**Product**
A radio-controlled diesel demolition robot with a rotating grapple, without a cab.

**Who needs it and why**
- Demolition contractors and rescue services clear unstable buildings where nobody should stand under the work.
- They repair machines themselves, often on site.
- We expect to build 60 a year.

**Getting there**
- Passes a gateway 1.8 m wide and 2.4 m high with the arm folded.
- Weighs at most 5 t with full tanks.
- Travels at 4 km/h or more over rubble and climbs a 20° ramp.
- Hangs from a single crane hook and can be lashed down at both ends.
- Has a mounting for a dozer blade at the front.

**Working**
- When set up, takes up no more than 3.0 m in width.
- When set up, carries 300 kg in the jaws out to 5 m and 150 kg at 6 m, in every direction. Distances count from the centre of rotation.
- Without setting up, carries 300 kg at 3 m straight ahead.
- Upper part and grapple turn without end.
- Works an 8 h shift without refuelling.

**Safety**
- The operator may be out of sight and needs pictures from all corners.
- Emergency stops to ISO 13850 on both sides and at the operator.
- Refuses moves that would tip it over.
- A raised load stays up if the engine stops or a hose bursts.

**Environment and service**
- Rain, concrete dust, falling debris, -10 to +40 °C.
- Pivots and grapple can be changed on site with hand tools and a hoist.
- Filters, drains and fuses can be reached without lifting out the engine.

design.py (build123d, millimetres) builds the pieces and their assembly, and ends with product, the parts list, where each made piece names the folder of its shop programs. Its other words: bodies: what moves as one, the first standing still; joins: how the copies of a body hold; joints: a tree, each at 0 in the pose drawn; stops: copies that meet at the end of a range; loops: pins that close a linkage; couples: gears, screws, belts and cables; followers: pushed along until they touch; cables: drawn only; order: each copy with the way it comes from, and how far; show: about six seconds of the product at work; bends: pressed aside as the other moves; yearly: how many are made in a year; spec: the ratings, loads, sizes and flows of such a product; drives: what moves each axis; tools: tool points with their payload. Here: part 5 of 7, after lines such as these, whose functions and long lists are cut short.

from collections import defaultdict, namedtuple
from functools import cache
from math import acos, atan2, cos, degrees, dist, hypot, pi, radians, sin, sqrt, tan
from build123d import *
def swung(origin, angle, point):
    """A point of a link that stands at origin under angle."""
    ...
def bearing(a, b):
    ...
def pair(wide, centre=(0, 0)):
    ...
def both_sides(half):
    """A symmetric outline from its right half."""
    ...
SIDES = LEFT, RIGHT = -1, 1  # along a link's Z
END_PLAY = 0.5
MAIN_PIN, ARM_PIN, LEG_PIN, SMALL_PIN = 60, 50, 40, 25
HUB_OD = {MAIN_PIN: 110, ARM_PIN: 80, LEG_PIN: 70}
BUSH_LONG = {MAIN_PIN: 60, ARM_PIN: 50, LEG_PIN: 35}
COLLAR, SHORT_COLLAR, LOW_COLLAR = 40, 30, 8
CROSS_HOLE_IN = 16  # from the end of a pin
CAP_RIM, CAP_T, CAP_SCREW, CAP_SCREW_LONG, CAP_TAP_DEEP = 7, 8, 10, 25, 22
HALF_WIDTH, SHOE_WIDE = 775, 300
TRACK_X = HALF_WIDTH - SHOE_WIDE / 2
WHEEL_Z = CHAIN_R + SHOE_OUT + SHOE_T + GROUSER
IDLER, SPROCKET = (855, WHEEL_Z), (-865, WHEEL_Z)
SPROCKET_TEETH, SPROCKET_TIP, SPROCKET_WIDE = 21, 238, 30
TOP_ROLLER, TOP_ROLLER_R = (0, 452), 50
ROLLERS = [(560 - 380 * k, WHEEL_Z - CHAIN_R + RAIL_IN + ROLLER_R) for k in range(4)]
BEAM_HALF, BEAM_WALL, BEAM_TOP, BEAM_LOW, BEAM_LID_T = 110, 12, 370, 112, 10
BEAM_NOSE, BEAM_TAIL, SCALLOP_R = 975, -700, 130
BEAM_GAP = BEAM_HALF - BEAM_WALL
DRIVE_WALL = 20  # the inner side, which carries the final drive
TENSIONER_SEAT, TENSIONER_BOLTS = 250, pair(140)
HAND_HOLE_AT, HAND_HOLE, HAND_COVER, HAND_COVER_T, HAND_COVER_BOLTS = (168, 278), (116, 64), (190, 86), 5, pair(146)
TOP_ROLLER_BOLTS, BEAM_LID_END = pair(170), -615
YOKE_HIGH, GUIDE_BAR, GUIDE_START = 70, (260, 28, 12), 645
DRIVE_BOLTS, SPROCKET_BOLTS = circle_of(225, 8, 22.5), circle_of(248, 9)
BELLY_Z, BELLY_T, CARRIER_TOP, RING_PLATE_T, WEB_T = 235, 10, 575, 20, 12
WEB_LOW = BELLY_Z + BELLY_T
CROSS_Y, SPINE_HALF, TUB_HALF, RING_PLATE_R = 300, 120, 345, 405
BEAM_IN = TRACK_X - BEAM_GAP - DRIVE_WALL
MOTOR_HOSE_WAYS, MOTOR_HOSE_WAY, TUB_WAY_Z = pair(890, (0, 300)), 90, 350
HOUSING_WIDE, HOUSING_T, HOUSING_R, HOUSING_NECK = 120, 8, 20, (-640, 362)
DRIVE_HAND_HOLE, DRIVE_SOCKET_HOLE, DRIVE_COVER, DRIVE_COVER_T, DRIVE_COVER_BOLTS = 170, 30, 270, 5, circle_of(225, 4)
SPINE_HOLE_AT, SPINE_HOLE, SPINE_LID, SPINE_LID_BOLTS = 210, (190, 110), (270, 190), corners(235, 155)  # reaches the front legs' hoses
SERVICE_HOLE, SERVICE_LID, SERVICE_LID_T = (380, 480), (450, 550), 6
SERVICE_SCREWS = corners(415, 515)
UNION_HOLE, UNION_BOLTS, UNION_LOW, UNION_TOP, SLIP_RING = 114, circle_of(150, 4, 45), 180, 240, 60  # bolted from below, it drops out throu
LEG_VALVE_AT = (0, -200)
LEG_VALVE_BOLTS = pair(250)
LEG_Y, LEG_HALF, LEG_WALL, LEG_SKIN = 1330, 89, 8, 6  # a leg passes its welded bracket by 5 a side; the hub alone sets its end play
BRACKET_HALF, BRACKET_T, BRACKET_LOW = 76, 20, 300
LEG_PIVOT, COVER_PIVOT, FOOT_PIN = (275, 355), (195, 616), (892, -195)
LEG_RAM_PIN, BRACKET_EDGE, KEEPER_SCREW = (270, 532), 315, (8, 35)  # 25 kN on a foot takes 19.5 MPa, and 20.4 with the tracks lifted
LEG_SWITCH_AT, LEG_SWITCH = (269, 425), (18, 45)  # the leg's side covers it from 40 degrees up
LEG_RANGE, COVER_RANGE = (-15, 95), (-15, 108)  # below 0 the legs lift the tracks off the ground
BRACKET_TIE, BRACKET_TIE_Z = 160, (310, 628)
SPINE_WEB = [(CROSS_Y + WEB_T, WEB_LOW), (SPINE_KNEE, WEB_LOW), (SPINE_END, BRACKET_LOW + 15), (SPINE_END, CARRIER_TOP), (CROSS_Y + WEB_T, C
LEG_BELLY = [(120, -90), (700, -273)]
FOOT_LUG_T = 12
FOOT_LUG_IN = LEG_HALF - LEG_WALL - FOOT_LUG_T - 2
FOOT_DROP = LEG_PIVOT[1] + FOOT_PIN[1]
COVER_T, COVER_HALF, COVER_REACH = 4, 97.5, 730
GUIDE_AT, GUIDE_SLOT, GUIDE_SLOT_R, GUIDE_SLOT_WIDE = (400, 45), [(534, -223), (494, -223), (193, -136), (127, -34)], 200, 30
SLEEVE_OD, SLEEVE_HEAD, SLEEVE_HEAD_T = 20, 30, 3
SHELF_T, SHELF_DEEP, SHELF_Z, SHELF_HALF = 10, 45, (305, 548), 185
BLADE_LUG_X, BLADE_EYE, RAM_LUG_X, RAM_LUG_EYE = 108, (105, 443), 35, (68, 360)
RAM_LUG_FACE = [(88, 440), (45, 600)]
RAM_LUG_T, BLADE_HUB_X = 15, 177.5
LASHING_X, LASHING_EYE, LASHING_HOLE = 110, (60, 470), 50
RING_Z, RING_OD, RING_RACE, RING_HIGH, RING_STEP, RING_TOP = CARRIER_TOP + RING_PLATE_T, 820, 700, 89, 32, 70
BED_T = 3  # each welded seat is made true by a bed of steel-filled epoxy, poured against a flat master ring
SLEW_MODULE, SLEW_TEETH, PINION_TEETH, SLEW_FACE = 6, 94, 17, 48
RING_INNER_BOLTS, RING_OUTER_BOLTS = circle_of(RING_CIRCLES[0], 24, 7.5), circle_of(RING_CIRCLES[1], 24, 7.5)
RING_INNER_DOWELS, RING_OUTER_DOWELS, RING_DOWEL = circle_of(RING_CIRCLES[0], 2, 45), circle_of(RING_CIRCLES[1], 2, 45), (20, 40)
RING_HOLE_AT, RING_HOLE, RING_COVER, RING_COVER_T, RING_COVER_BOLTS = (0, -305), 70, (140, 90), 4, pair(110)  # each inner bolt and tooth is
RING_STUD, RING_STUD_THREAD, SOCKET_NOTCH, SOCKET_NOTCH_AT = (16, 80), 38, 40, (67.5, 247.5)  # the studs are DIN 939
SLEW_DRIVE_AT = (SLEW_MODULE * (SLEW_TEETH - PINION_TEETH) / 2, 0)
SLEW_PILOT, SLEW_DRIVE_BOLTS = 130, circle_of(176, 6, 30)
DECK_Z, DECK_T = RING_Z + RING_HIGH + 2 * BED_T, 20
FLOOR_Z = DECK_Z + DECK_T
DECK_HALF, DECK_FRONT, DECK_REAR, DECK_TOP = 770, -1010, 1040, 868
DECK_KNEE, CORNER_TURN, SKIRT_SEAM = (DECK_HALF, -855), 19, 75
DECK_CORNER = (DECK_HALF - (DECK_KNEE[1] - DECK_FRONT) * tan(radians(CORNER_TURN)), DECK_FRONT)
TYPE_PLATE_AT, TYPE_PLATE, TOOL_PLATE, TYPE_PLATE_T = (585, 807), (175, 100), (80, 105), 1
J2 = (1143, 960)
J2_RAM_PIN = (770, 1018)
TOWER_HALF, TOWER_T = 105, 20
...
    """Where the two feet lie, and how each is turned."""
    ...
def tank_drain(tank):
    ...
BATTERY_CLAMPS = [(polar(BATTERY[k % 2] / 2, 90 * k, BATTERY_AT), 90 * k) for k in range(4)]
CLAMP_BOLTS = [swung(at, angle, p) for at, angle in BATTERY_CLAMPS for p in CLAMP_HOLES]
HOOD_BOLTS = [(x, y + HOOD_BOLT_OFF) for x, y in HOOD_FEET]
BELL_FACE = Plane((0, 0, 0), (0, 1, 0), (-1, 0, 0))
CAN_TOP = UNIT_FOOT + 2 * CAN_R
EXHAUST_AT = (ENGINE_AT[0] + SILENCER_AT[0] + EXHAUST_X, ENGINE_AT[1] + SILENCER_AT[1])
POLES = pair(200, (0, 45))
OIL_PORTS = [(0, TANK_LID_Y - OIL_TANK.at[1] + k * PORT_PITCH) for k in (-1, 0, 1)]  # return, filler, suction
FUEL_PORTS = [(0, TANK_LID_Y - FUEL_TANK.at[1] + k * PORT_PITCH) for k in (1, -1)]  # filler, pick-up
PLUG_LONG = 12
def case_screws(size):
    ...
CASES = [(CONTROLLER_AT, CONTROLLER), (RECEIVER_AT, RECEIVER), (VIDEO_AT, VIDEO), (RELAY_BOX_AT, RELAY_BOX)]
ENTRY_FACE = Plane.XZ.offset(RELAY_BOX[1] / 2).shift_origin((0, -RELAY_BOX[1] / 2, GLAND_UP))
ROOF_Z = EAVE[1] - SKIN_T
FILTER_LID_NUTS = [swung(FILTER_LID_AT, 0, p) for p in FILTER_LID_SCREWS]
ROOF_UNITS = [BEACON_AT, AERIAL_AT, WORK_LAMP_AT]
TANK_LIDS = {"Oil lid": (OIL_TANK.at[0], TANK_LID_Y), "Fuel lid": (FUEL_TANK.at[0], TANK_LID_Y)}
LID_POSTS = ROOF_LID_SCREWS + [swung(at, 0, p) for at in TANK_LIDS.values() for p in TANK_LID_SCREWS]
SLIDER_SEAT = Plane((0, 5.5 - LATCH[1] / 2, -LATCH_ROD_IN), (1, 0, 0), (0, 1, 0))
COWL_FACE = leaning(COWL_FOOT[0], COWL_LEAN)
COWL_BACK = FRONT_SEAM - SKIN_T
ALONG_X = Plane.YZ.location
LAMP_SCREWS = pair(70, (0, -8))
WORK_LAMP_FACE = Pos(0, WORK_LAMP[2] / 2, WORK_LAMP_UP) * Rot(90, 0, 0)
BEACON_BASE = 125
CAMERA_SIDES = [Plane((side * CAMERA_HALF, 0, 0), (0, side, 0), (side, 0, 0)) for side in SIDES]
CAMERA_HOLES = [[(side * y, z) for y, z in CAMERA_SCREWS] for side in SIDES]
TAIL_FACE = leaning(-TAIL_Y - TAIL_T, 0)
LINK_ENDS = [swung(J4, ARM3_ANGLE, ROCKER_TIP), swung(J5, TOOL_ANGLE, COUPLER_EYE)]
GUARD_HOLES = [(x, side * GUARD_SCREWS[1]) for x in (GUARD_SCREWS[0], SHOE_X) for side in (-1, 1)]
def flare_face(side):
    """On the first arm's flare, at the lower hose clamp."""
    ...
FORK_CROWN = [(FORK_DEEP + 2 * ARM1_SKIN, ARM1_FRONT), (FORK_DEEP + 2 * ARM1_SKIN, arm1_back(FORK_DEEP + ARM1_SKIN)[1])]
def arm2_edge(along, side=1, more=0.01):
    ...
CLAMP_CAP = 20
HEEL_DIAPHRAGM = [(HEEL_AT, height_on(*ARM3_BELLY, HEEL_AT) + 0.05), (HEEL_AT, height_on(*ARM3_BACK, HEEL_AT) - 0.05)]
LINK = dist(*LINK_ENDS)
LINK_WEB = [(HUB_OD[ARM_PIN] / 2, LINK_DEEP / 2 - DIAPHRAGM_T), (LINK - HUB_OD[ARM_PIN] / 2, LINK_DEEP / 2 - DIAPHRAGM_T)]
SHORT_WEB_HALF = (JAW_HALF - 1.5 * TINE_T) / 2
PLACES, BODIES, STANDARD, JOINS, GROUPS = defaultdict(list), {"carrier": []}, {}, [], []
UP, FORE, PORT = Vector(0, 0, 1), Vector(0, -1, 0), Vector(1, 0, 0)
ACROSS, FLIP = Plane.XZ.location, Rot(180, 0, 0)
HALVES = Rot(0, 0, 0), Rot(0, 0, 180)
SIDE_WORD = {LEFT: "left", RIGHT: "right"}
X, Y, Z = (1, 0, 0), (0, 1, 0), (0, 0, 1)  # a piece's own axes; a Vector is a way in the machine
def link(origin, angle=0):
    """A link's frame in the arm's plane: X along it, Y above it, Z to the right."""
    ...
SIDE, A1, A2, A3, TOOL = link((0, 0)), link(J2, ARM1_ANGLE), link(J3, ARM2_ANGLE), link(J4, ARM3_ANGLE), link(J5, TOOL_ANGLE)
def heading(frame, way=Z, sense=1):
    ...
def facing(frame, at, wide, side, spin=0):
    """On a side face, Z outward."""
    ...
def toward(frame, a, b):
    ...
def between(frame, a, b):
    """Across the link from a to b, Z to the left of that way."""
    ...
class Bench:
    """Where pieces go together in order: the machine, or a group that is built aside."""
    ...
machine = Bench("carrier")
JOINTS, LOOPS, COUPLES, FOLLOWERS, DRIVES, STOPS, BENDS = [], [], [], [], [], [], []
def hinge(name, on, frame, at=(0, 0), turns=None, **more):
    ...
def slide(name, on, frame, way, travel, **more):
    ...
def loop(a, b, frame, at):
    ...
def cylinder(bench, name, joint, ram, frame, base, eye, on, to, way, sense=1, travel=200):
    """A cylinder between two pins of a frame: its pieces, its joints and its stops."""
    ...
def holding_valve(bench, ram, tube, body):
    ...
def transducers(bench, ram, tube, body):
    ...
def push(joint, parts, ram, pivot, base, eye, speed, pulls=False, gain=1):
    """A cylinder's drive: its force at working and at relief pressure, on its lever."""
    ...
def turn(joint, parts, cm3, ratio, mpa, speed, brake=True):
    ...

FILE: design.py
# ---------------------------------------------------------------- carrier
def weld_carrier(m):
    """The welded frame with its track beams and leg brackets, and the bushes in its hubs."""
    belly = m.put("Belly plate", Pos(0, 0, BELLY_Z))
    webs = [m.put("Cross web", half * Pos(0, -CROSS_Y) * ACROSS, UP, weld=[belly]) for half in HALVES]
    walls, inners, hubs = list(webs), [], []
    for half, web in zip(HALVES, webs):
        walls.append(m.put("Tub side", between(half * ACROSS, (TUB_HALF, WEB_LOW), (TUB_HALF, CARRIER_TOP)), UP, travel=400, weld=[belly, *webs]))
        m.put("Wing plate", between(half * ACROSS, *WING), Z, -1, weld=webs)
        spine = m.plates("Spine web", half * SIDE, SPINE_HALF, WEB_T, [belly, web])
        m.put("Front spine floor" if half is HALVES[0] else "Spine floor", between(half * SIDE, *SPINE_WEB[1:3]), UP, travel=400, weld=spine)
        end = half * Pos(0, -LEG_Y) * ACROSS
        inner = m.put("Inner bracket", end * Pos(0, 0, -BRACKET_HALF), weld=spine)
        ties = [m.put("Bracket tie", between(end, *pair(BRACKET_TIE, (0, z))), FORE if half is HALVES[0] else -FORE, weld=[inner]) for z in BRACKET_TIE_Z]
        outer = m.plate("Outer bracket", end, BRACKET_HALF, BRACKET_T, RIGHT, weld=ties)
        hubs += [m.hub("Leg hub", end * Pos(*p) * Rot(0, 0, -90), inner, outer) for p in both_sides([LEG_PIVOT])]
        walls += [*spine, inner]
        inners.append(outer)
    m.put("Ring plate", Pos(0, 0, CARRIER_TOP), weld=walls)
    front, face = link((LEG_Y + BRACKET_HALF, 0)), inners[0]
    shelf = lambda z: between(front, (0, z), (SHELF_DEEP, z))
    sill = m.put("Bracket sill", shelf(SHELF_Z[0]), X, weld=[face])
    lugs, blade = [], []
    for side in SIDES:
        lugs.append(m.put("Ram lug", front * Pos(0, 0, side * (RAM_LUG_X + RAM_LUG_T / 2) - RAM_LUG_T / 2), X, weld=[face, sill]))
        m.put("Leg ring", facing(front, RAM_LUG_EYE, SHELF_IN, side), travel=20, weld=lugs[-1:])
        top = m.put("Bracket shelf", shelf(SHELF_Z[1]) * Pos(0, -side * (SHELF_HALF + SHELF_IN) / 2), X, weld=[face, lugs[-1]])
        lug = m.put("Blade lug", front * Pos(0, 0, side * (BLADE_LUG_X + BRACKET_T / 2) - BRACKET_T / 2), X, weld=[face, sill, top])
        place = facing(front, BLADE_EYE, BLADE_HUB_X, side, -90)
        blade.append((m.put("Leg hub", place, weld=[lug]), place))
    m.plates("Lashing lug", HALVES[1] * front, LASHING_X + BRACKET_T / 2, BRACKET_T, inners[1:])
    m.put("Ram lug face", between(front, *RAM_LUG_FACE), Z, -1, weld=lugs)
    for side in SIDES:
        track = SIDE * Pos(0, 0, side * TRACK_X)
        inner = m.put("Beam inner side", track * Pos(0, 0, -side * (BEAM_GAP + DRIVE_WALL / 2) - DRIVE_WALL / 2), Z, side, weld=[belly, *webs])
        seat = m.put("Tensioner seat", between(track, (TENSIONER_SEAT, BEAM_TOP), (TENSIONER_SEAT, WHEEL_Z - SEAT_DOWN)), UP, weld=[inner])
        beam = [inner, m.plate("Beam outer side", track, BEAM_HALF, BEAM_WALL, side, weld=[seat])]
        for wall, wide in zip(beam, (-side, side)):
            for z in (WHEEL_Z + YOKE_HIGH / 2 + END_PLAY, WHEEL_Z - YOKE_HIGH / 2 - END_PLAY - GUIDE_BAR[2]):
                m.put("Idler guide", between(track * Pos(0, 0, wide * (BEAM_GAP - GUIDE_BAR[1] / 2)), (GUIDE_START, z), (BEAM_NOSE, z)), X, travel=400, weld=[wall])
        m.put("Beam lid", between(track, (0, BEAM_TOP), (BEAM_NOSE, BEAM_TOP)), FORE, travel=1700, weld=[*beam, seat])
        box = SIDE * Pos(0, 0, side * (BEAM_IN - HOUSING_WIDE / 2))
        floor = m.put("Housing floor", box, -UP, weld=[inner, belly])
        top = m.put("Housing top", box, UP, weld=[inner, webs[1], floor])
        m.put("Housing wall", box * Pos(0, 0, -side * (HOUSING_WIDE + HOUSING_T) / 2 - HOUSING_T / 2), -FORE, travel=750, weld=[top, floor, webs[1]])
    for hub_ in hubs:
        m.bushes("Leg bush", hub_, LEG_HALF - LEG_WALL, nipple=HUB_OD[LEG_PIN])
    for hub_ in blade:
        m.bushes("Leg bush", hub_, LEG_HALF - LEG_WALL, nipple=HUB_OD[LEG_PIN], sealed=False, travel=BUSH_LONG[LEG_PIN] + 2, then=[200 * FORE])


def fit_track(m, side):
    word, track = SIDE_WORD[side], SIDE * Pos(0, 0, side * TRACK_X)
    sprocket, idler = f"{word} sprocket", f"{word} idler"
    _, wheel = m.unit([("Idler yoke", track * Pos(*IDLER), None), ("Idler wheel", track * Pos(*IDLER), idler)], X, travel=800)
    m.screws("Bolt", 12, 30, between(track, (TENSIONER_SEAT, WHEEL_Z), (TENSIONER_SEAT, BEAM_TOP)), [(0, x) for x, _ in TENSIONER_BOLTS], then=[-250 * UP])
    hand_hole = facing(track, HAND_HOLE_AT, BEAM_HALF, side)
    bolt_down(m, "Tensioner cover", hand_hole, HAND_COVER_BOLTS, long=16, foot=HAND_COVER_T)
    for k, at in enumerate(ROLLERS, 1):
        m.unit([("Roller shaft", track * Pos(*at), None), ("Bottom roller", track * Pos(*at), f"{word} roller {k}")], -UP, travel=100)
        hinge(f"{word} roller {k}", "carrier", track, at)
    for wide, wall, long in ((side, BEAM_WALL, 35), (-side, DRIVE_WALL, 45)):
        m.screws("Bolt", 16, long, facing(track, (0, ROLLERS[0][1]), BEAM_GAP + wall, wide), [(x, 0) for x, _ in ROLLERS])
    stand = between(track, (TOP_ROLLER[0], BEAM_TOP + BEAM_LID_T), (BEAM_NOSE, BEAM_TOP + BEAM_LID_T))
    m.unit([("Top roller stand", stand, None), ("Top roller", track * Pos(*TOP_ROLLER), f"{word} top roller")])
    hinge(f"{word} top roller", "carrier", track, TOP_ROLLER)
    m.screws("Bolt", 10, 25, stand * Pos(0, 0, 15), TOP_ROLLER_BOLTS)
    drive, axle = Bench(sprocket), facing(track, SPROCKET, 0, side)
    parts = drive.unit([("Travel motor", axle, "carrier"), ("Travel hub", axle, sprocket)])
    teeth = drive.put("Sprocket", track * Pos(*SPROCKET), Z, side)
    drive.screws("Cap screw", 12, 45, axle * Pos(0, 0, SPROCKET_WIDE / 2), SPROCKET_BOLTS)
    m.take(drive, f"{word} final drive", -side * PORT, 71, [-500 * FORE])
    m.screws("Bolt", 12, 35, facing(track, SPROCKET, BEAM_GAP + DRIVE_WALL, -side), DRIVE_BOLTS, then=[side * 170 * PORT, -400 * UP])
    bolt_down(m, "Drive cover", facing(SIDE, SPROCKET, HOUSING_WIDE + HOUSING_T - BEAM_IN, -side), DRIVE_COVER_BOLTS, long=16, foot=DRIVE_COVER_T, travel=30, then=[-400 * UP])
    chain = m.enter("Track chain", track)
    m.steps.append({"put": [chain], "in_place": "wound"})  # laid round open, and closed with its master pin
    hinge(sprocket, "carrier", track, SPROCKET)
    hinge(idler, "carrier", track, IDLER)
    COUPLES.append({"follows": idler, "drive": sprocket, "between": [wheel, teeth], "belt": chain})
    turn(sprocket, parts, 25, 50, (WORKING_MPA, SYSTEM_MPA), 310)


def outer_side(leg):
    """The side of a leg's frame that faces away from the tracks."""
    return RIGHT if leg in ("front left leg", "rear right leg") else LEFT


def leg_switch(leg):
    return facing(OUTRIGGERS[leg], LEG_SWITCH_AT, BRACKET_T - BRACKET_HALF, outer_side(leg))


def leg_pin(m, name, pivot, at, front):
    """Its head and nipple on the front side, its cross bolt on the rear."""
    place = facing(pivot, at, -LEG_HALF - LOW_COLLAR, -front)
    m.put("Leg pin", place, Z, -1, 2 * LEG_PIN_HALF + 5, name)
    m.put("Grease nipple", place * LEG_PIN_WAYS[0][0].location, travel=10, body=name)
    m.cross_bolt(LEG_PIN, place * Pos(0, 0, 2 * LEG_PIN_HALF - CROSS_HOLE_IN), name)


def fit_outrigger(m, name, frame):
    pivot, foot, cover, front = frame * Pos(*LEG_PIVOT), f"{name} foot", f"{name} cover", RIGHT if "left" in name else LEFT
    eye, outer = swung(LEG_PIVOT, 0, FOOT_PIN), outer_side(name)
    hinge(name, "carrier", frame, LEG_PIVOT, LEG_RANGE)
    m.put("Leg switch", leg_switch(name), travel=SWITCH_IN + 2, then=[Vector(heading(frame, X)) * 200])
    parts, tube = cylinder(m, "Leg", name, LEG_RAM, frame, LEG_RAM_PIN, eye, "carrier", name, X)
    transducers(m, LEG_RAM, tube, f"{name} barrel")
    m.put("Leg ram pin", facing(frame, LEG_RAM_PIN, 0, -outer), Z, -1, 2 * BRACKET_HALF + 5)
    m.screws("Cap screw", *KEEPER_SCREW, frame * Pos(BRACKET_EDGE, LEG_RAM_PIN[1], outer * (BRACKET_HALF - BRACKET_T / 2)) * Rot(0, 90, 0))
    leg = Bench(name)
    back = leg.put("Leg back", pivot)
    sides = [leg.plate(piece, pivot, LEG_HALF, LEG_WALL, side, weld=[back]) for piece, side in (("Leg side", front), ("Leg guide side", -front))]
    leg.put("Leg belly", between(pivot, *LEG_BELLY), Z, -1, weld=sides)
    for at in ((0, 0), FOOT_PIN):
        for piece, side, wall in zip(("Leg ring", "Leg boss"), (front, -front), sides):
            leg.put(piece, facing(pivot, at, LEG_HALF, side), travel=120, weld=[wall])
    m.take(leg, name, heading(tube, X), 1100)
    leg_pin(m, name, pivot, (0, 0), front)
    pad, ankle = Bench(foot), frame * Pos(*eye)
    sole = pad.put("Sole", between(ankle, (0, -FOOT_DROP), (1, -FOOT_DROP)))
    for side in SIDES:
        pad.put("Foot lug", ankle * Pos(0, 0, side * (FOOT_LUG_IN + FOOT_LUG_T / 2) - FOOT_LUG_T / 2), UP, weld=[sole])
    m.take(pad, foot, -UP, 200)
    leg_pin(m, name, pivot, FOOT_PIN, front)
    hood, axle = Bench(cover), frame * Pos(*COVER_PIVOT)
    lid = hood.put("Cover back", between(axle, *COVER_BACK))
    for piece, side in (("Cover cheek", front), ("Cover guide cheek", -front)):
        hood.plate(piece, axle, COVER_HALF, COVER_T, side, weld=[lid])
    m.take(hood, cover, travel=400)
    seats = [(facing(frame, COVER_PIVOT, COVER_HALF + END_PLAY, side), 40, None) for side in SIDES]
    for seat, long, body in [*seats, (facing(pivot, GUIDE_AT, LEG_HALF + SLEEVE_LONG, -front), 35, name)]:
        m.put("Cover sleeve", seat, travel=25, body=body)
        m.screws("Bolt", 12, long, seat * Pos(0, 0, SLEEVE_HEAD_T), body=body)
    hinge(foot, name, frame, eye, slack=True)
    hinge(cover, "carrier", frame, COVER_PIVOT, COVER_RANGE)
    FOLLOWERS.append({"joint": cover, "between": [lid, sides[0]], "toward": -1})
    push(name, parts, LEG_RAM, LEG_PIVOT, LEG_RAM_PIN, eye, 20)


def build_carrier(m):
    weld_carrier(m)
    for p in MOTOR_HOSE_WAYS:
        m.put("Hose grommet", HALVES[1] * Pos(0, -CROSS_Y) * ACROSS * Pos(*p, WEB_T), travel=-SPROCKET[0] - CROSS_Y - WEB_T, then=[p[0] / 2 * PORT])
    valve = Pos(*LEG_VALVE_AT, CARRIER_TOP) * FLIP
    m.put("Outrigger valve", valve, travel=400)
    m.screws("Bolt", 10, 25, valve * Pos(0, 0, UNIT_FOOT), LEG_VALVE_BOLTS)
    m.unit([("Union body", Pos(0, 0, RING_Z), None), ("Union spindle", Pos(0, 0, RING_Z), "slew")], Z, -1, 700)
    m.screws("Bolt", 10, 25, Pos(0, 0, CARRIER_TOP - UNIT_FOOT) * FLIP, UNION_BOLTS)
    bolt_down(m, "Spine lid", between(SIDE, *SPINE_WEB[1:3]) * Pos(SPINE_HOLE_AT, 0) * FLIP, SPINE_LID_BOLTS, long=16, foot=SERVICE_LID_T, travel=50)
    lid = Pos(0, 0, BELLY_Z) * FLIP
    m.put("Service lid", lid, travel=50)
    m.screws("Bolt", 10, 16, lid * Pos(0, 0, SERVICE_LID_T), SERVICE_SCREWS)
    for side in SIDES:
        fit_track(m, side)
    for name, frame in OUTRIGGERS.items():
        fit_outrigger(m, name, frame)


OUTRIGGERS = {name: half * Pos(0, end * LEG_Y) * ACROSS for name, half, end in
              (("front left leg", HALVES[0], -1), ("rear left leg", HALVES[0], 1), ("front right leg", HALVES[1], 1), ("rear right leg", HALVES[1], -1))}


# ---------------------------------------------------------------- deck and what stands on it
def on_deck(at, angle=0):
    return Pos(*at, FLOOR_Z) * Rot(0, 0, angle)


ENGINE = Pos(*ENGINE_AT)
MINUS_POLE, PLUS_POLE = (on_deck(BATTERY_AT) * Pos(*p, BATTERY_UP + BATTERY[2]) for p in POLES)
PANEL_SEAT = Pos(*PANEL_AT, TIE_Z + TIE_T)
PANEL = PANEL_SEAT * ACROSS


def weld_deck():
    d = Bench("slew")
    floor = d.put("Deck plate", Pos(0, 0, DECK_Z))
    tower = [d.put("Tower plate", SIDE * Pos(0, 0, side * (TOWER_HALF - TOWER_T / 2) - TOWER_T / 2), UP, weld=[floor]) for side in SIDES]
    d.put("Tower nose", between(SIDE, *TOWER_NOSE), Z, -1, weld=tower)
    d.put("Deck tie", Pos(*PANEL_AT, TIE_Z), weld=tower)
    pivot = d.hub("Tower hub", SIDE * Pos(*J2), *tower)
    d.bosses("Tower boss", SIDE, J2_RAM_PIN, TOWER_HALF, tower, spin=90)
    for side, word, wall in zip(SIDES, ("left", "right"), tower):
        edge = [wall]
        for name, (x, y), angle in (("Front", (TOWER_HALF, DECK_FRONT), 0), ("Corner", DECK_CORNER, 90 - CORNER_TURN), ("Side", (DECK_HALF, SKIRT_SEAM), 90),
                                    ("Rear", (DECK_HALF, SKIRT_SEAM), 90), ("Tail", (0, DECK_REAR), 180)):
            edge.append(d.put(f"{name} skirt {word}", on_deck((-side * x, y), -side * angle), Y, -1, weld=[edge[-1], floor]))
        for (y, _), seat in zip((FRONT_LATCH, REAR_LATCH), edge[3:5]):
            catch = Pos(-side * (HALF_WIDTH - LATCH_ROD_IN + LATCH_ROD[0] / 2 + END_PLAY), y, DECK_TOP) * HALVES[side == RIGHT]
            d.put("Door striker", catch * ACROSS * Pos(0, 0, -STRIKER_T / 2), UP, weld=[seat])
        d.put("Cowl rail", Pos(-side * COWL_X, 0), weld=[edge[1]])
        d.put("Tail rail", HALVES[1] * Pos(side * TAIL_RAIL_X, 0), weld=[edge[-1]])
    for p in ENGINE_FEET:
        d.put("Engine pedestal", ENGINE * Pos(*p, ENGINE_FOOT_Z - MOUNT_HIGH), weld=[floor])
    d.bushes("Main bush", pivot, MAIN_GAP, nipple=HUB_OD[MAIN_PIN])
    d.put("Type plate", Pos(0, DECK_FRONT) * ACROSS * Pos(*TYPE_PLATE_AT), glue=["Front skirt left-1"])
    d.pour("Upper ring bed", Pos(0, 0, DECK_Z - BED_T), floor)
    d.step([d.enter("Ring stud", Pos(*p, DECK_Z)) for p in RING_OUTER_BOLTS], tuple(-UP), DECK_T + BED_T + 2)
    return d


def pinion_drive(m, name, case, shaft, gear_, cap, place, end, body, spin=0):
    """A motor with its pinion, built aside and let down through the plate."""
    drive, seat = Bench(f"{name} pinion"), place * Rot(0, 0, spin)
    parts = drive.unit([(case, place, body), (shaft, seat, None)])
    teeth = drive.put(gear_, seat * Pos(0, 0, end), Z, -1, 60)
    drive.cap(cap, seat * Pos(0, 0, end) * FLIP)
    m.take(drive, f"{name} drive", heading(place), 130)
    hinge(f"{name} pinion", body, place)
    return parts, teeth


NUT_DROP = RING_STUD[1] - BED_T - RING_HIGH + RING_STEP + 0.1


def fit_slew(m):
    ring = Pos(0, 0, RING_Z + BED_T)
    m.dowels(*RING_DOWEL, Pos(0, 0, CARRIER_TOP), RING_INNER_DOWELS, "Ring plate-1")
    m.pour("Lower ring bed", Pos(0, 0, RING_Z), "Ring plate-1")
    fixed, _ = m.unit([("Slew ring inner", ring, "carrier"), ("Slew ring outer", ring, "slew")])
    m.screws("Bolt", 16, 90, ring * Pos(0, 0, RING_TOP), RING_INNER_BOLTS)
    m.body = "slew"
    m.put("Grease nipple", ring * RING_NIPPLE.location, travel=10)
    m.take(weld_deck(), "deck")
    m.dowels(*RING_DOWEL, on_deck((0, 0)) * FLIP, [(x, -y) for x, y in RING_OUTER_DOWELS], "Deck plate-1", -1)
    m.put("Torque arm", on_deck((0, 0)))
    m.standard("Nut M16", "ISO4032 M16", [ring * Pos(*p, RING_STEP) * Rot(0, 0, bearing((0, 0), p)) * FLIP for p in RING_OUTER_BOLTS], travel=NUT_DROP, outward=80)
    bolt_down(m, "Ring cover", on_deck(RING_HOLE_AT), RING_COVER_BOLTS, long=20, foot=RING_COVER_T)
    m.screws("Bolt", 10, 25, on_deck((0, 0)) * Pos(0, 0, TORQUE_ARM_T), TORQUE_ARM_BOLTS)
    hinge("slew", "carrier", ring)
    parts, teeth = pinion_drive(m, "slew", "Slew drive", "Slew shaft", "Slew pinion", "Pin cap", on_deck(SLEW_DRIVE_AT), SLEW_SHAFT_END, "slew")
    m.screws("Bolt", 12, 35, on_deck(SLEW_DRIVE_AT) * Pos(0, 0, 15), SLEW_DRIVE_BOLTS)
    COUPLES.append({"follows": "slew pinion", "drive": "slew", "ratio": -SLEW_TEETH / PINION_TEETH, "between": [teeth, fixed]})
    turn("slew", parts, 200, 4.5 * SLEW_TEETH / PINION_TEETH, (14, 17.5), 41)


def bolt_down(m, name, place, points, size=10, long=25, foot=UNIT_FOOT, **way):
    copy = m.put(name, place, **way)
    m.screws("Bolt", size, long, place * Pos(0, 0, foot), points)
    return copy


def tank_port(tank, at):
    return on_deck(tank.at) * Pos(*at, TANK_FOOT_T + tank.high)

def fit_tank(m, word, tank, ports, fittings):
    t, middle = Bench("slew"), on_deck(tank.at) * Pos(0, 0, TANK_FOOT_T + tank.high / 2)
    floor = t.put(f"{word} tank floor", middle)
    if tank is OIL_TANK:
        t.put("Tank baffle", middle * Pos(0, ports[-1][1] - PORT_PITCH / 2, TANK_T - tank.high / 2) * ACROSS, UP, travel=600, weld=[floor])
    top = t.put(f"{word} tank top", middle * Rot(0, 180, 0), UP, travel=700, weld=[floor])
    for half, (at, angle) in zip(reversed(HALVES), tank_feet(tank)):
        end = t.put(f"{word} tank end", middle * half * Pos(0, TANK_T - tank.long / 2) * ACROSS, weld=[floor, top])
        t.put("Tank foot", on_deck(at, angle), Z, -1, weld=[floor, end])
    drain = middle * Pos(*tank_drain(tank), -tank.high / 2) * FLIP
    t.put("Drain boss", drain, weld=[floor])
    openings = [("Port ring", at, fitting, PORT_SCREWS) for at, fitting in zip(ports, fittings)]
    if tank is OIL_TANK:
        openings.append(("Clean-out ring", (0, CLEAN_OUT_Y), "Clean-out cover", CLEAN_OUT_SCREWS))
    for ring, at, fitting, screws in openings:
        t.put(ring, tank_port(tank, at), weld=[top])
        t.put(fitting, tank_port(tank, at) * Pos(0, 0, PORT_RING_T), travel=tank.high)
        t.screws("Cap screw", 8, 20, tank_port(tank, at) * Pos(0, 0, PORT_RING_T + UNIT_FOOT), screws)
    t.put("Drain plug", drain * Pos(0, 0, DRAIN_BOSS[1]), travel=PLUG_LONG + 2)
    m.take(t, f"{word.lower()} tank", travel=900)
    m.screws("Bolt", 12, 35, on_deck((0, 0)) * Pos(0, 0, TANK_FOOT_T), [swung(at, angle, p) for at, angle in tank_feet(tank) for p in TANK_BOLTS])


def fit_electrics(m):
    e = Bench("slew")
    panel, heel = e.put("Electrics panel", PANEL_SEAT), PANEL_SEAT * Pos(*PANEL_HEEL_AT)
    ribs = e.plates("Panel rib", PANEL_SEAT * Pos(0, PANEL_T) * ALONG_X, PANEL_RIB_X, PANEL_T, [panel])
    e.put("Panel heel", heel, Z, -1, weld=ribs)
    for name, (at, _) in zip(("Controller", "Radio receiver", "Video transmitter", "Relay box"), CASES):
        e.put(name, PANEL * Pos(*at))
    e.put("Cable entry", PANEL * Pos(*RELAY_BOX_AT) * ENTRY_FACE.location, travel=10)
    for at, size in CASES:
        e.screws("Cap screw", 6, 10, PANEL * Pos(*at, CASE_EAR_T), case_screws(size))
    board, lid = PANEL * Pos(*RELAY_BOX_AT, CASE_WALL + BOARD_POST), PANEL * Pos(*RELAY_BOX_AT, RELAY_BOX[2])
    e.put("Relay board", board)
    e.screws("Cap screw", 3, 8, board * Pos(0, 0, BOARD_T), BOARD_HOLES)
    e.put("Relay box lid", lid)
    e.screws("Cap screw", 4, 12, lid * Pos(0, 0, CASE_EAR_T), LID_SCREWS)
    m.take(e, "electrics")
    m.screws("Bolt", 10, 16, PANEL_SEAT * Pos(0, 0, PANEL_T), PANEL_BOLTS, then=[40 * FORE, 900 * UP])
    m.screws("Bolt", 10, 16, heel * Pos(0, 0, PANEL_T), PANEL_HEEL_BOLTS)
    m.put("Battery mat", on_deck(BATTERY_AT), glue=["Deck plate-1"])
    battery = m.put("Battery", on_deck(BATTERY_AT) * Pos(0, 0, BATTERY_UP))
    for clamp in BATTERY_CLAMPS:
        m.put("Battery clamp", on_deck(*clamp))
    m.screws("Bolt", 10, 20, on_deck((0, 0)) * Pos(0, 0, CLAMP_T), CLAMP_BOLTS)
    m.put("Pole fuse", PLUS_POLE, clamp=[battery])
    m.screws("Bolt", 10, 16, on_deck((0, 0)), EARTH_BOLTS)
    bolt_down(m, "Horn", on_deck(HORN_AT), HORN_BOLTS)


def fit_power(m):
    m.step([m.enter("Engine mount", ENGINE * Pos(*p, ENGINE_FOOT_Z - MOUNT_HIGH)) for p in ENGINE_FEET], tuple(UP), MOUNT_STUD + 2)
    for p in ENGINE_FEET:
        m.nut(12, ENGINE * Pos(*p, ENGINE_FOOT_Z - MOUNT_HIGH - PEDESTAL_T) * FLIP, then=[100 * FORE, 600 * UP])
    bolt_down(m, "Engine", ENGINE, ENGINE_FEET, 12, 30, ENGINE_FOOT_Z + ENGINE_FOOT_T)
    bolt_down(m, "Pump", ENGINE * BELL_FACE.location, PUMP_BOLTS, 12, 35, 15, travel=80)
    bolt_down(m, "Cooler", on_deck(COOLER_AT), COOLER_BOLTS, way=X, travel=35, then=[900 * UP])
    bolt_down(m, "Air cleaner", ENGINE * Pos(*CLEANER_AT, ENGINE_SHELF), CAN_BOLTS)
    silencer = bolt_down(m, "Silencer", ENGINE * Pos(*SILENCER_AT, ENGINE_SHELF), CAN_BOLTS)
    bolt_down(m, "Valve bank", on_deck(VALVE_AT), VALVE_BOLTS)
    fit_tank(m, "Oil", OIL_TANK, OIL_PORTS, ("Return filter", "Filler cap", "Suction filter"))
    fit_tank(m, "Fuel", FUEL_TANK, FUEL_PORTS, ("Fuel filler", "Fuel pick-up"))
    return silencer


# ---------------------------------------------------------------- hood
def on_roof(at):
    return Pos(*at, EAVE[1])


def on_door(at, side):
    return Plane((-side * HALF_WIDTH, *at), (0, -side, 0), (-side, 0, 0)).location


def front_camera(side):
    return Pos(-side * FRONT_CAMERA[0], FRONT_CAMERA[1], COWL_TOP)


def rear_camera(side):
    return on_roof((-side * REAR_CAMERA[0], REAR_CAMERA[1])) * HALVES[1]


def fit_camera(b, place):
    b.put("Grommet", place * Pos(0, VISOR_LONG), travel=10)
    b.put("Camera", place, Y, -1, 130)
    for face, holes in zip(CAMERA_SIDES, CAMERA_HOLES):
        b.screws("Button screw", 5, 10, place * face.offset(VISOR_WIDE / 2 - CAMERA_HALF).location, holes)


DOORS = {"Front": (FRONT_SEAM, FRONT_LATCH), "Rear": (TAIL_Y, REAR_LATCH)}  # the frame that each hangs on, and its latch


def door_body(door, side):
    return f"{door.lower()} {SIDE_WORD[side]} door"


def hang_door(h, door, side, frame):
    body, out, (seam, latch) = door_body(door, side), -side * PORT, DOORS[door]
    axles = [Plane((-side * (HALF_WIDTH - HINGE_IN), seam - HINGE_OFF, z), out, -side * UP).location for z in HINGE_Z]
    hinges = [h.unit([("Hinge foot", axle, None), ("Hinge leaf", axle, body)], X) for axle in axles]
    JOINS.extend([foot, frame, "weld"] for foot, _ in hinges)
    skin = h.put(f"{door} door {SIDE_WORD[side]}", Pos(), out, body=body, weld=[leaf for _, leaf in hinges])
    guide = Pos(-side * (HALF_WIDTH - LATCH_ROD_IN), latch[0], ROD_GUIDE_Z) * Rot(0, 0, side * 90)
    h.put("Rod guide", guide, Y, -1, 40, body, [-400 * UP], weld=[skin])
    hinge(body, "slew", axles[0], turns=(0, DOOR_SWING), holds_by=hinges[0], after={f"{body} bolt": BOLT_LIFT})
    STOPS.extend({"joint": body, "at": end, "between": hinges[0]} for end in (0, DOOR_SWING))


def fit_door_latch(h, door, side):
    body, face = door_body(door, side), on_door(DOORS[door][1], side)
    bolt, seat = f"{body} bolt", face * SLIDER_SEAT.location
    parts = h.unit([("Door latch", face, body), ("Latch slider", seat, bolt)])
    h.screws("Cap screw", 4, 6, face * Pos(0, 0, -SKIN_T) * FLIP, LATCH_SCREWS, body, [side * 100 * PORT, -600 * UP])
    h.put("Door rod", seat * Pos(0, 0, 16), Z, -1, body=bolt)
    slide(bolt, body, seat, Z, BOLT_LIFT, holds_by=parts)
    STOPS.extend({"joint": bolt, "at": end, "between": parts} for end in (0, BOLT_LIFT))


def build_hood():
    h = Bench("slew")
    frames = [h.put(name, Pos(0, y + BULKHEAD_T / 2) * ACROSS) for name, (_, y) in zip(("Front bulkhead", "Middle hoop"), HOOD_FEET[::2])]
    for k, at in enumerate(HOOD_FEET):
        h.put("Hood foot", on_deck(at), Z, -1, weld=[frames[k // 2]])
    roof = h.put("Roof", Pos(0, 0, ROOF_Z), weld=frames)
    tail = h.put("Tail panel", Pos(0, TAIL_Y + TAIL_T) * ACROSS, Z, -1, weld=[roof])
    for p in HATCH_SCREWS:
        h.put("Hatch post", on_roof(p), weld=[roof])
    for p in FILTER_LID_NUTS:
        h.put("Weld nut", Pos(0, TAIL_Y) * ACROSS * Pos(*p), travel=20, then=[-600 * UP], weld=[tail])
    h.put("Cooler baffle", Pos(), X, -1, 300, then=[-1000 * UP], weld=[roof, tail, frames[1]])
    for p in LID_POSTS:
        h.put("Hatch post", Pos(*p, ROOF_Z) * FLIP, weld=[roof])
    for side, half in zip(SIDES, HALVES):
        h.put("Side panel", Pos(0, (FRONT_SEAM + REAR_SEAM - 1) / 2) * half, -side * PORT, weld=[*frames, roof])
        for door, frame in zip(DOORS, (frames[0], tail)):
            hang_door(h, door, side, frame)
        h.put("Camera visor", rear_camera(side), weld=[roof])
    for side in SIDES:  # after painting
        for door in DOORS:
            fit_door_latch(h, door, side)
        h.put("Stop button", on_door(STOP_AT, side), body=door_body("Front", side))
        h.put("Stop button nut", on_door(STOP_AT, side) * Pos(0, 0, -SKIN_T) * FLIP, travel=60, body=door_body("Front", side), then=[-900 * UP])
        fit_camera(h, rear_camera(side))
    h.put("Grommet", Plane.YZ.offset(BAFFLE_X + SKIN_T).location * Pos(*BAFFLE_LEAD), travel=10)
    h.put("Hatch", on_roof((0, 0)) * Pos(0, 0, HATCH_HIGH))
    h.screws("Bolt", 10, 20, on_roof((0, 0)) * Pos(0, 0, HATCH_HIGH), HATCH_SCREWS)
    h.put("Roof lid", on_roof((0, 0)))
    h.screws("Bolt", 10, 20, on_roof((0, 0)) * Pos(0, 0, SKIN_T), ROOF_LID_SCREWS)
    h.unit([("Beacon base", on_roof(BEACON_AT), None), ("Beacon lens", on_roof(BEACON_AT) * Pos(0, 0, BEACON_BASE), None)])
    h.unit([("Work lamp", on_roof(WORK_LAMP_AT), None), ("Work lamp lens", on_roof(WORK_LAMP_AT) * WORK_LAMP_FACE, None)])
    h.put("Aerial", on_roof(AERIAL_AT))
    for at in ROOF_UNITS:
        h.screws("Cap screw", 6, 10, Pos(*at, ROOF_Z) * FLIP, ROOF_SCREWS)
    return h


def head_lamp(side):
    return Pos(-side * COWL_X, 0) * COWL_FACE.location * Pos(0, LAMP_WELL_UP, -SKIN_T - LAMP_WELL_DEEP)


def fit_cowl(m, side):
    c, middle, well = Bench("slew"), Pos(-side * COWL_X, 0), head_lamp(side)
    skin = c.put("Cowl", middle)
    c.plates("Cowl rib", middle * ALONG_X, COWL_HALF, COWL_RIB_T, [skin])
    c.put("Lamp well", well, Z, -1, 120, weld=[skin])
    c.put("Camera visor", front_camera(side), weld=[skin])
    lamp = well * Pos(0, LAMP_SCREWS[0][1], SKIN_T)
    c.unit([("Head lamp", lamp, None), ("Head lamp lens", lamp, None)])
    c.screws("Cap screw", 6, 10, lamp * Pos(0, 0, -SKIN_T) * FLIP, [(x, 0) for x, _ in LAMP_SCREWS])
    fit_camera(c, front_camera(side))
    m.take(c, f"{SIDE_WORD[side]} cowl", FORE, 1000)
    m.screws("Button screw", 6, 8, middle * COWL_FACE.location, COWL_SCREWS)
    m.screws("Button screw", 6, 8, middle * Pos(0, COWL_BACK) * ACROSS, COWL_TOP_SCREWS)


def fit_hood(m, silencer):
    m.take(build_hood(), "hood", travel=1100)
    m.screws("Bolt", 10, 35, Pos(0, 0, DECK_Z) * FLIP, [(x, -y) for x, y in HOOD_BOLTS])
    for side in SIDES:
        m.screws("Button screw", 6, 10, HALVES[1] * Pos(side * TAIL_RAIL_X, 0) * TAIL_FACE.location, COWL_SCREWS)
        fit_cowl(m, side)
    for name, at in TANK_LIDS.items():
        bolt_down(m, name, on_roof(at), TANK_LID_SCREWS, long=20, foot=SKIN_T)
    bolt_down(m, "Filter lid", Plane((FILTER_LID_AT[0], TAIL_Y + TAIL_T, FILTER_LID_AT[1]), -PORT, -FORE).location, FILTER_LID_SCREWS, long=16, foot=SKIN_T)
    m.put("Tail pipe", Plane((*EXHAUST_AT, ENGINE_AT[2] + ENGINE_SHELF + CAN_TOP), UP, -PORT).location, X, clamp=[silencer])


# ---------------------------------------------------------------- arm
J2_EYE, J3_BASE, J3_EYE = swung(J2, ARM1_ANGLE, J2_RAM_EYE), swung(J2, ARM1_ANGLE, J3_RAM_PIN), swung(J3, ARM2_ANGLE, J3_RAM_EYE)
J4_BASE, J4_EYE = swung(J3, ARM2_ANGLE, J4_RAM_PIN), swung(J4, ARM3_ANGLE, J4_RAM_EYE)
ARM1_CLAMPS = {side: [A1 * flare_face(side).location, A1 * Pos(*HIGH_CLAMP, side * ARM1_HALF) * Rot(0, 0, HIGH_CLAMP_LEAN) * Rot(0, 90 - 90 * side, 0)] for side in SIDES}
ARM2_TOP = between(A2, *(arm2_edge(u) for u in ARM2_BACK))
ARM2_CLAMPS = [ARM2_TOP * Pos(u, BACK_CLAMP_START, ARM2_WALL) * HALVES[1] for u in BACK_CLAMPS]
PIPES = [A2 * Pos(PIPE_START, PIPE_Y + k * PIPE_PITCH, -PIPE_X) * Rot(-PIPE_JOG_LEAN, 0, 0) for k in (1, 0, -1)]
SOCKETS = [A2 * Pos(BULKHEAD_AT + BULKHEAD_THICK, v, -w) * Rot(0, 90, 0) for v, w in COUPLINGS]
INCLINOMETER_SEATS = [plate * Pos(*at, thick) for plate, thick, at in zip((between(A1, *ARM1_BACK), ARM2_TOP, between(A3, *ARM3_BACK)), (ARM1_SKIN, ARM2_WALL, ARM3_SKIN), INCLINOMETERS_AT)]
INCLINOMETER_SEATS.append(facing(TOOL, COUPLER_INCLINOMETER_AT, -ARM_GAP, LEFT))


def hose_clamps(b, places):
    for place in places:
        b.put("Hose clamp", place)
        b.screws("Cap screw", 8, 60, place * Pos(0, 0, HOSE_CLAMP_HIGH), HOSE_CLAMP_SCREWS)


def fit_inclinometer(b, arm, travel=300, then=()):
    seat = INCLINOMETER_SEATS[arm]
    b.put("Inclinometer", seat, travel=travel, then=then)
    b.screws("Cap screw", 6, 30, seat * Pos(0, 0, INCLINOMETER[2]), INCLINOMETER_SCREWS, then=then)


def weld_arm_1():
    a, low = Bench("boom"), ARM1_FRONT - ARM1_SKIN
    face = a.put("Arm 1 face", between(A1, (0, low), (ARM1, low)) * Rot(0, 0, -90))
    sides = [a.put(f"Arm 1 side {word}", A1, Y, weld=[face]) for word in ("left", "right")]
    cheeks = [a.put("Fork cheek", A1 * Pos(0, 0, side * (ARM1_HALF + ARM1_WALL / 2) - ARM1_WALL / 2), Y, weld=[face]) for side in SIDES]
    crown = a.put("Fork crown", between(A1, *FORK_CROWN), X, weld=[face, *cheeks])
    a.put("Arm 1 back", between(A1, *ARM1_BACK) * Rot(0, 0, -90), weld=[*sides, *cheeks, crown])
    a.bosses("Fork boss", A1, (0, 0), ARM1_FOOT_HALF, sides, cheeks)
    a.bosses("Elbow boss", A1, (ARM1, 0), ARM1_HALF, sides)
    for at in (J2_RAM_EYE, J3_RAM_PIN):
        a.bosses("Arm 1 boss", A1, at, ARM1_HALF, sides)
    hose_clamps(a, [place for side in SIDES for place in ARM1_CLAMPS[side]])
    fit_inclinometer(a, 0)
    return a


def weld_arm_2():
    a, tip = Bench("elbow"), A2 * Pos(ARM2, 0)
    belly = a.put("Arm 2 belly", between(A2, *(arm2_edge(u, -1) for u in reversed(ARM2_BELLY))))
    webs = [a.put(name, between(A2, arm2_edge(u, -1, -0.1), arm2_edge(u, 1, -0.1)), X, weld=[belly]) for name, u in zip(("Root diaphragm", "Tip diaphragm"), ARM2_DIAPHRAGMS)]
    sides = [a.plate(f"Arm 2 side {word}", A2, ARM2_HALF, ARM2_WALL, side, weld=[belly, *webs]) for word, side in zip(("left", "right"), SIDES)]
    back = a.put("Arm 2 back", ARM2_TOP, weld=sides)
    root = a.hub("Main hub", A2 * Rot(0, 0, 180), *sides)
    a.put("Crane eye", A2 * Pos(0, 0, -CRANE_EYE_T / 2), Y, weld=[root[0], back])
    cheeks = a.plates("Arm 2 cheek", tip, FORK_HALF, FORK_HALF - ARM2_HALF, lambda k: [sides[k]])
    a.bosses("Lug boss", tip, (0, 0), FORK_HALF, cheeks, sides)
    lugs = a.plates("Cylinder lug", A2, TOWER_HALF, TOWER_T, [belly])
    for at in (J3_RAM_EYE, J4_RAM_PIN):
        a.bosses("Lug boss", A2, at, TOWER_HALF, lugs, spin=-90)
    rib = a.plate("Canopy rib", A2, ARM2_HALF, CANOPY_T, LEFT, weld=[back])
    wall = a.put("Coupling plate", A2 * Plane((BULKHEAD_AT + BULKHEAD_THICK, 0, 0), (0, 1, 0), (-1, 0, 0)).location, Y, weld=[sides[0], rib])
    a.put("Canopy", between(A2, (0, BULKHEAD_SPAN[1]), (ARM2, BULKHEAD_SPAN[1])), weld=[rib, wall])
    a.bushes("Main bush", root, MAIN_GAP, nipple=HUB_OD[MAIN_PIN])
    seats = [A2 * Pos(u, 0, -PIPE_X) for u in PIPE_CLAMPS]
    bases = [a.put("Pipe clamp base", seat * Rot(0, 180, 0)) for seat in seats]
    pipes = []
    for k, (place, socket) in enumerate(zip(reversed(PIPES), reversed(SOCKETS)), 1):
        run = Bench("elbow")
        pipes.append(run.put("Oil pipe", place, clamp=bases))
        for end in (A2 * Pos((A2.inverse() * place).position) * Rot(0, -90, 0), socket * Pos(0, 0, -BULKHEAD_THICK - UNION_BODY)):
            run.put("Pipe union", end, travel=30, crimp=pipes[-1:])
        a.take(run, f"pipe {k}", PORT, 300)
    for seat in seats:
        a.put("Pipe clamp cap", seat, Z, -1, clamp=pipes)
        a.screws("Cap screw", 8, 70, seat * Pos(0, 0, -CLAMP_CAP) * Rot(0, 180, 0), PIPE_CLAMP_SCREWS)
    for name, place in zip(("Quick coupling", "Quick coupling", "Spare coupling"), SOCKETS):
        a.put(name, place, travel=35)
    hose_clamps(a, ARM2_CLAMPS)
    fit_inclinometer(a, 1)
    return a


def weld_arm_3():
    a = Bench("wrist")
    belly = a.put("Arm 3 belly", between(A3, *ARM3_BELLY))
    web = a.put("Heel diaphragm", between(A3, *HEEL_DIAPHRAGM), X, weld=[belly])
    back = a.put("Arm 3 back", between(A3, *ARM3_BACK), weld=[web])
    sides = a.plates("Arm 3 side", A3, ARM3_HALF, ARM3_WALL, [belly, back, web])
    doublers = a.plates("Arm 3 doubler", A3, ARM3_HALF + DOUBLER_T, DOUBLER_T, lambda k: [sides[k]])
    a.put("Hose loop", A3 * Pos(*HOSE_LOOP_AT, -ARM3_HALF - DOUBLER_T) * Rot(0, 90, 0), X, weld=doublers[:1])
    hubs = [a.hub("Arm hub", A3 * Pos(*at) * Rot(0, 0, spin), *sides) for at, spin in (((0, 0), 180), (ROCKER_PIVOT, -90), ((ARM3, 0), 0))]
    for at in (J4_RAM_EYE, J5_RAM_PIN):
        a.bosses("Heel boss", A3, at, ARM3_HALF, sides)
    for hub_ in hubs:
        a.bushes("Arm bush", hub_, ARM_GAP, nipple=HUB_OD[ARM_PIN])
    fit_inclinometer(a, 2)
    return a


def weld_rocker():
    r = Bench("rocker")
    tie = r.put("Rocker tie", between(A3, *ROCKER_TIE))
    plates = r.plates("Rocker plate", A3, FORK_HALF, FORK_T, [tie])
    for side, plate in zip(SIDES, plates):
        r.put("Rocker ring", facing(A3, J5_RAM_EYE, -ARM_GAP, -side, 90), travel=25, weld=[plate])
    r.bosses("Ear boss", A3, ROCKER_PIVOT, FORK_HALF, plates)
    r.bosses("Rocker ring", A3, ROCKER_TIP, FORK_HALF, plates, spin=LINK_BOLT_LEAN)
    return r


def weld_push_link():
    p, frame = Bench("push link"), toward(SIDE, *LINK_ENDS)
    hubs = [p.hub("Link hub", frame * Pos(x, 0) * Rot(0, 0, 90)) for x in (0, LINK)]
    cheeks = p.plates("Link cheek", frame, LINK_HALF, LINK_T, [copy for copy, _ in hubs])
    p.put("Link web", between(frame, *LINK_WEB), weld=cheeks)
    for hub_ in hubs:
        p.bushes("Arm bush", hub_, ARM_GAP, nipple=HUB_OD[ARM_PIN])
    return p


def weld_coupler():
    c = Bench("tilt")
    nose = c.put("Coupler nose", between(TOOL, *NOSE))
    lid = c.put("Coupler lid", between(TOOL, *NOSE_TOP), Z, -1)
    c.put("Lifting hook", toward(TOOL, *reversed(NOSE_TOP)) * Pos(0, 0, -HOOK_T / 2), Y, weld=[lid])
    hooks = c.plates("Hook plate", TOOL, HOOK_HALF, HOOK_T, [nose, lid])
    packers = c.plates("Coupler packer", TOOL, ARM_GAP, ARM_GAP - HOOK_HALF, lambda k: [hooks[k]])
    ears = c.plates("Coupler ear", TOOL, FORK_HALF, FORK_T, lambda k: [packers[k]])
    for at in ((0, 0), COUPLER_EYE):
        c.bosses("Ear boss", TOOL, at, FORK_HALF, ears, spin=90)
    seat = facing(TOOL, SAFETY_HOLE, FORK_HALF, RIGHT, 180)
    collar = c.put("Safety collar", seat, weld=ears[1:])
    c.put("Latch collar", facing(TOOL, LATCH_PIVOT, FORK_HALF, RIGHT, 90), weld=ears[1:])
    latch = Bench("latch")
    latch.plates("Latch hook", TOOL, LATCH_HALF, HOOK_T, [latch.put("Latch tie", between(TOOL, *LATCH_TIE))])
    hinge("latch", "tilt", TOOL, LATCH_PIVOT, LATCH_RANGE, after={"safety pin": SAFETY_PIN_LONG})
    parts, _ = cylinder(latch, "Latch", "latch", LATCH_RAM, TOOL, LATCH_RAM_PIN, LATCH_EYE, "tilt", "latch", X, -1)
    push("latch", parts, LATCH_RAM, LATCH_PIVOT, LATCH_RAM_PIN, LATCH_EYE, 30)
    latch.put("Latch eye pin", TOOL * Pos(*LATCH_EYE))
    down = Vector(heading(TOOL, Y, -1))
    c.take(latch, "latch", down, 30, [Vector(heading(TOOL, X, -1)) * 40, down * 270])
    c.bolted_pin("Latch pin", LEG_PIN, facing(TOOL, LATCH_PIVOT, -SHORT_COLLAR / 2, LEFT), (0, 0), LATCH_PIN_HALF, 90)
    c.capped_pin("Latch ram pin", "Small cap", TOOL, LATCH_RAM_PIN, HOOK_HALF)
    head, hole, pull = seat * Pos(0, 0, SAFETY_COLLAR[1]) * FLIP, seat * Pos(0, 0, SAFETY_CLIP_AT), SAFETY_CLIP[0][0] + SAFETY_COLLAR[0]
    c.put("Safety pin", head, Z, -1, SAFETY_PIN_LONG + 5, "safety pin")
    clip = c.put("Safety clip", hole, X, -1, pull, "safety clip")
    slide("safety pin", "tilt", head, (0, 0, -1), SAFETY_PIN_LONG, comes_out=True, after={"safety clip": pull})
    slide("safety clip", "tilt", hole, (-1, 0, 0), pull, comes_out=True, holds_by=[clip, collar])
    BENDS.append([clip, collar])
    fit_inclinometer(c, 3, 10, [down * -300])
    return c

def fit_arm(m):
    """From the tower outward; returns the frames of the cylinders' tubes."""
    m.take(weld_arm_1(), "arm 1", heading(A1, X))
    m.bolted_pin("Fork pin", MAIN_PIN, A1, (0, 0), ARM1_FOOT_HALF + COLLAR, body="boom")
    hinge("boom", "slew", SIDE, J2, J2_RANGE)
    parts, boom = cylinder(m, "Boom", "boom", J2_RAM, SIDE, J2_RAM_PIN, J2_EYE, "slew", "boom", Y)
    holding_valve(m, J2_RAM, boom, "boom barrel")
    transducers(m, J2_RAM, boom, "boom barrel")
    m.bolted_pin("Lug pin", ARM_PIN, SIDE, J2_RAM_PIN, TOWER_HALF + COLLAR, 90, "slew", [150 * PORT, 1200 * UP])
    m.bolted_pin("Long pin", ARM_PIN, A1, J2_RAM_EYE, ARM1_HALF + COLLAR, body="boom")
    push("boom", parts, J2_RAM, J2, J2_RAM_PIN, J2_EYE, 17, pulls=True)

    hinge("elbow", "boom", SIDE, J3, J3_RANGE)
    parts, elbow = cylinder(m, "Elbow", "elbow", J3_RAM, SIDE, J3_BASE, J3_EYE, "boom", "elbow", Vector(heading(A1, X)), travel=700)
    holding_valve(m, J3_RAM, elbow, "elbow barrel")
    m.bolted_pin("Long pin", ARM_PIN, A1, J3_RAM_PIN, ARM1_HALF + COLLAR, 180, "boom")  # its bolt goes in from below the hose clamp
    m.take(weld_arm_2(), "arm 2", heading(A1, X))
    m.bolted_pin("Elbow pin", MAIN_PIN, A1, (ARM1, 0), ARM1_HALF + COLLAR, body="boom")
    m.bolted_pin("Lug pin", ARM_PIN, A2, J3_RAM_EYE, TOWER_HALF + COLLAR, -90, "elbow")
    push("elbow", parts, J3_RAM, J3, J3_BASE, J3_EYE, 20)

    m.take(weld_arm_3(), "arm 3", heading(A2, X))
    m.bolted_pin("Wrist pin", ARM_PIN, A2, (ARM2, 0), FORK_HALF + COLLAR, body="elbow")
    hinge("wrist", "elbow", SIDE, J4, J4_RANGE)
    parts, wrist = cylinder(m, "Wrist", "wrist", J4_RAM, SIDE, J4_BASE, J4_EYE, "elbow", "wrist", Y, -1)
    holding_valve(m, J4_RAM, wrist, "wrist barrel")
    m.bolted_pin("Lug pin", ARM_PIN, A2, J4_RAM_PIN, TOWER_HALF + COLLAR, -90, "elbow")
    m.bolted_pin("Heel pin", ARM_PIN, A3, J4_RAM_EYE, ARM3_HALF + SHORT_COLLAR, body="wrist")
    push("wrist", parts, J4_RAM, J4, J4_BASE, J4_EYE, 30)

    m.take(weld_rocker(), "rocker", heading(A3, Y))
    m.bolted_pin("Wrist pin", ARM_PIN, A3, ROCKER_PIVOT, FORK_HALF + COLLAR, body="rocker")
    hinge("rocker", "wrist", A3, ROCKER_PIVOT)
    m.take(weld_push_link(), "push link", heading(toward(SIDE, *LINK_ENDS), Y), 300)
    m.bolted_pin("Link pin", ARM_PIN, A3, ROCKER_TIP, FORK_HALF + SHORT_COLLAR, LINK_BOLT_LEAN, "rocker")
    hinge("push link", "rocker", A3, ROCKER_TIP)
    m.take(weld_coupler(), "coupler", heading(TOOL, Y, -1))
    for at in ((0, 0), COUPLER_EYE):
        m.bolted_pin("Wrist pin", ARM_PIN, TOOL, at, FORK_HALF + COLLAR, 90, "tilt")
    hinge("tilt", "wrist", SIDE, J5, J5_RANGE)
    loop("push link", "tilt", TOOL, COUPLER_EYE)
    parts, tilt = cylinder(m, "Tilt", "tilt", J5_RAM, A3, J5_RAM_PIN, J5_RAM_EYE, "wrist", "rocker", Y)
    m.bolted_pin("Heel pin", ARM_PIN, A3, J5_RAM_PIN, ARM3_HALF + SHORT_COLLAR, body="wrist")
    rod, guard = tilt * Pos(dist(J5_RAM_PIN, J5_RAM_EYE), 0), Bench("tilt rod")
    top = between(rod, (0, GUARD_TOP), (1, GUARD_TOP))
    guard.plates("Guard inlay", rod, GUARD_HALF - GUARD_T, GUARD_T, [guard.put("Cylinder guard", rod)], inward=True)
    guard.put("Guard shoe", rod * Pos(SHOE_X - SHOE_THICK / 2, 0) * Rot(0, 90, 0), Y, -1)
    guard.screws("Bolt", 8, 20, top, GUARD_HOLES[2:])
    m.take(guard, "guard", heading(rod, Y), 200)
    m.screws("Bolt", 8, 20, top, GUARD_HOLES[:2], "tilt rod")
    eye = A3 * Pos(*J5_RAM_EYE) * Rot(0, 0, 90)
    head = facing(eye, (0, 0), -GUARD_HALF, LEFT)
    pin = m.put("Guard pin", head, Z, -1, SPRING_PIN_AT + 20, "rocker")
    m.put("Large cap", head * Pos(0, 0, GUARD_PIN_SHANK), travel=50, body="rocker")
    m.put("Castle nut", head * Pos(0, 0, GUARD_PIN_SHANK + CAP_T), travel=50, body="rocker")
    m.put("Spring pin", head * Pos(0, 0, SPRING_PIN_AT) * Rot(0, 90, 0), travel=50, body="rocker", press=[pin])
    m.cross_bolt(ARM_PIN, eye * Pos(0, 0, -GUARD_PIN_BOLT), "rocker", [Vector(heading(A3, Y, -1)) * 60, Vector(heading(A3, X, -1)) * 250, 300 * PORT])
    along_link = bearing(*LINK_ENDS)
    levers = [dist(a, b) * abs(sin(radians(bearing(a, b) - along_link))) for a, b in ((J5, LINK_ENDS[1]), (swung(J4, ARM3_ANGLE, ROCKER_PIVOT), LINK_ENDS[0]))]
    push("tilt", parts, J5_RAM, ROCKER_PIVOT, J5_RAM_PIN, J5_RAM_EYE, 50, pulls=True, gain=levers[0] / levers[1])
    return boom, elbow, wrist, tilt


# ---------------------------------------------------------------- grapple
HEAD = TOOL * Pos(TOOL_AXIS, HEAD_FLOOR - HEAD_BASE_T) * Rot(-90, 0, 0) * Rot(0, 0, 90)
TURN_RING = HEAD * Pos(0, 0, -TURN_RING_HIGH)
GRAPPLE = TURN_RING * Rot(0, 0, GRAPPLE_TURN)
JAWS = GRAPPLE * ACROSS
JAW_FRAMES = JAWS * Pos(-JAW_PIVOT[0], JAW_PIVOT[1]) * Rot(0, 180, 0), JAWS * Pos(*JAW_PIVOT) * Rot(0, 0, COUNTER_JAW_ANGLE)
ELBOWS = [TOOL * Pos(*p, -HEAD_HALF) * Rot(0, 180, 0) for p in HEAD_PORTS]


def weld_jaw(body, frame, lever, stud):
    j = Bench(body)
    tube = j.put("Jaw tube", frame * Pos(*JAW_TUBE_AT))
    middle = [j.put("Inner tine", frame * Pos(0, 0, -TINE_T / 2), weld=[tube])] if body == "jaw" else []
    levers = j.plates(lever, frame, LEVER_IN + LEVER_T, LEVER_T, [tube])
    for side, plate in zip(SIDES, levers):
        j.put("Timing stud", facing(frame, stud, LEVER_IN + LEVER_T, side), weld=[plate])
    if middle:
        outer = j.plates("Outer tine", frame, JAW_HALF, TINE_T, [tube])
        for side, tine_ in zip(SIDES, outer):
            j.put("Short jaw web", frame * Pos(0, 0, side * (TINE_T / 2 + SHORT_WEB_HALF)), X, weld=[tine_, *middle])
    else:
        j.put("Long jaw web", frame, X, weld=j.plates("Inner tine", frame, BODY_HALF, TINE_T, [tube]))
        j.plates("Jaw cheek", frame, JAW_HALF, TINE_T, [tube])
    return j
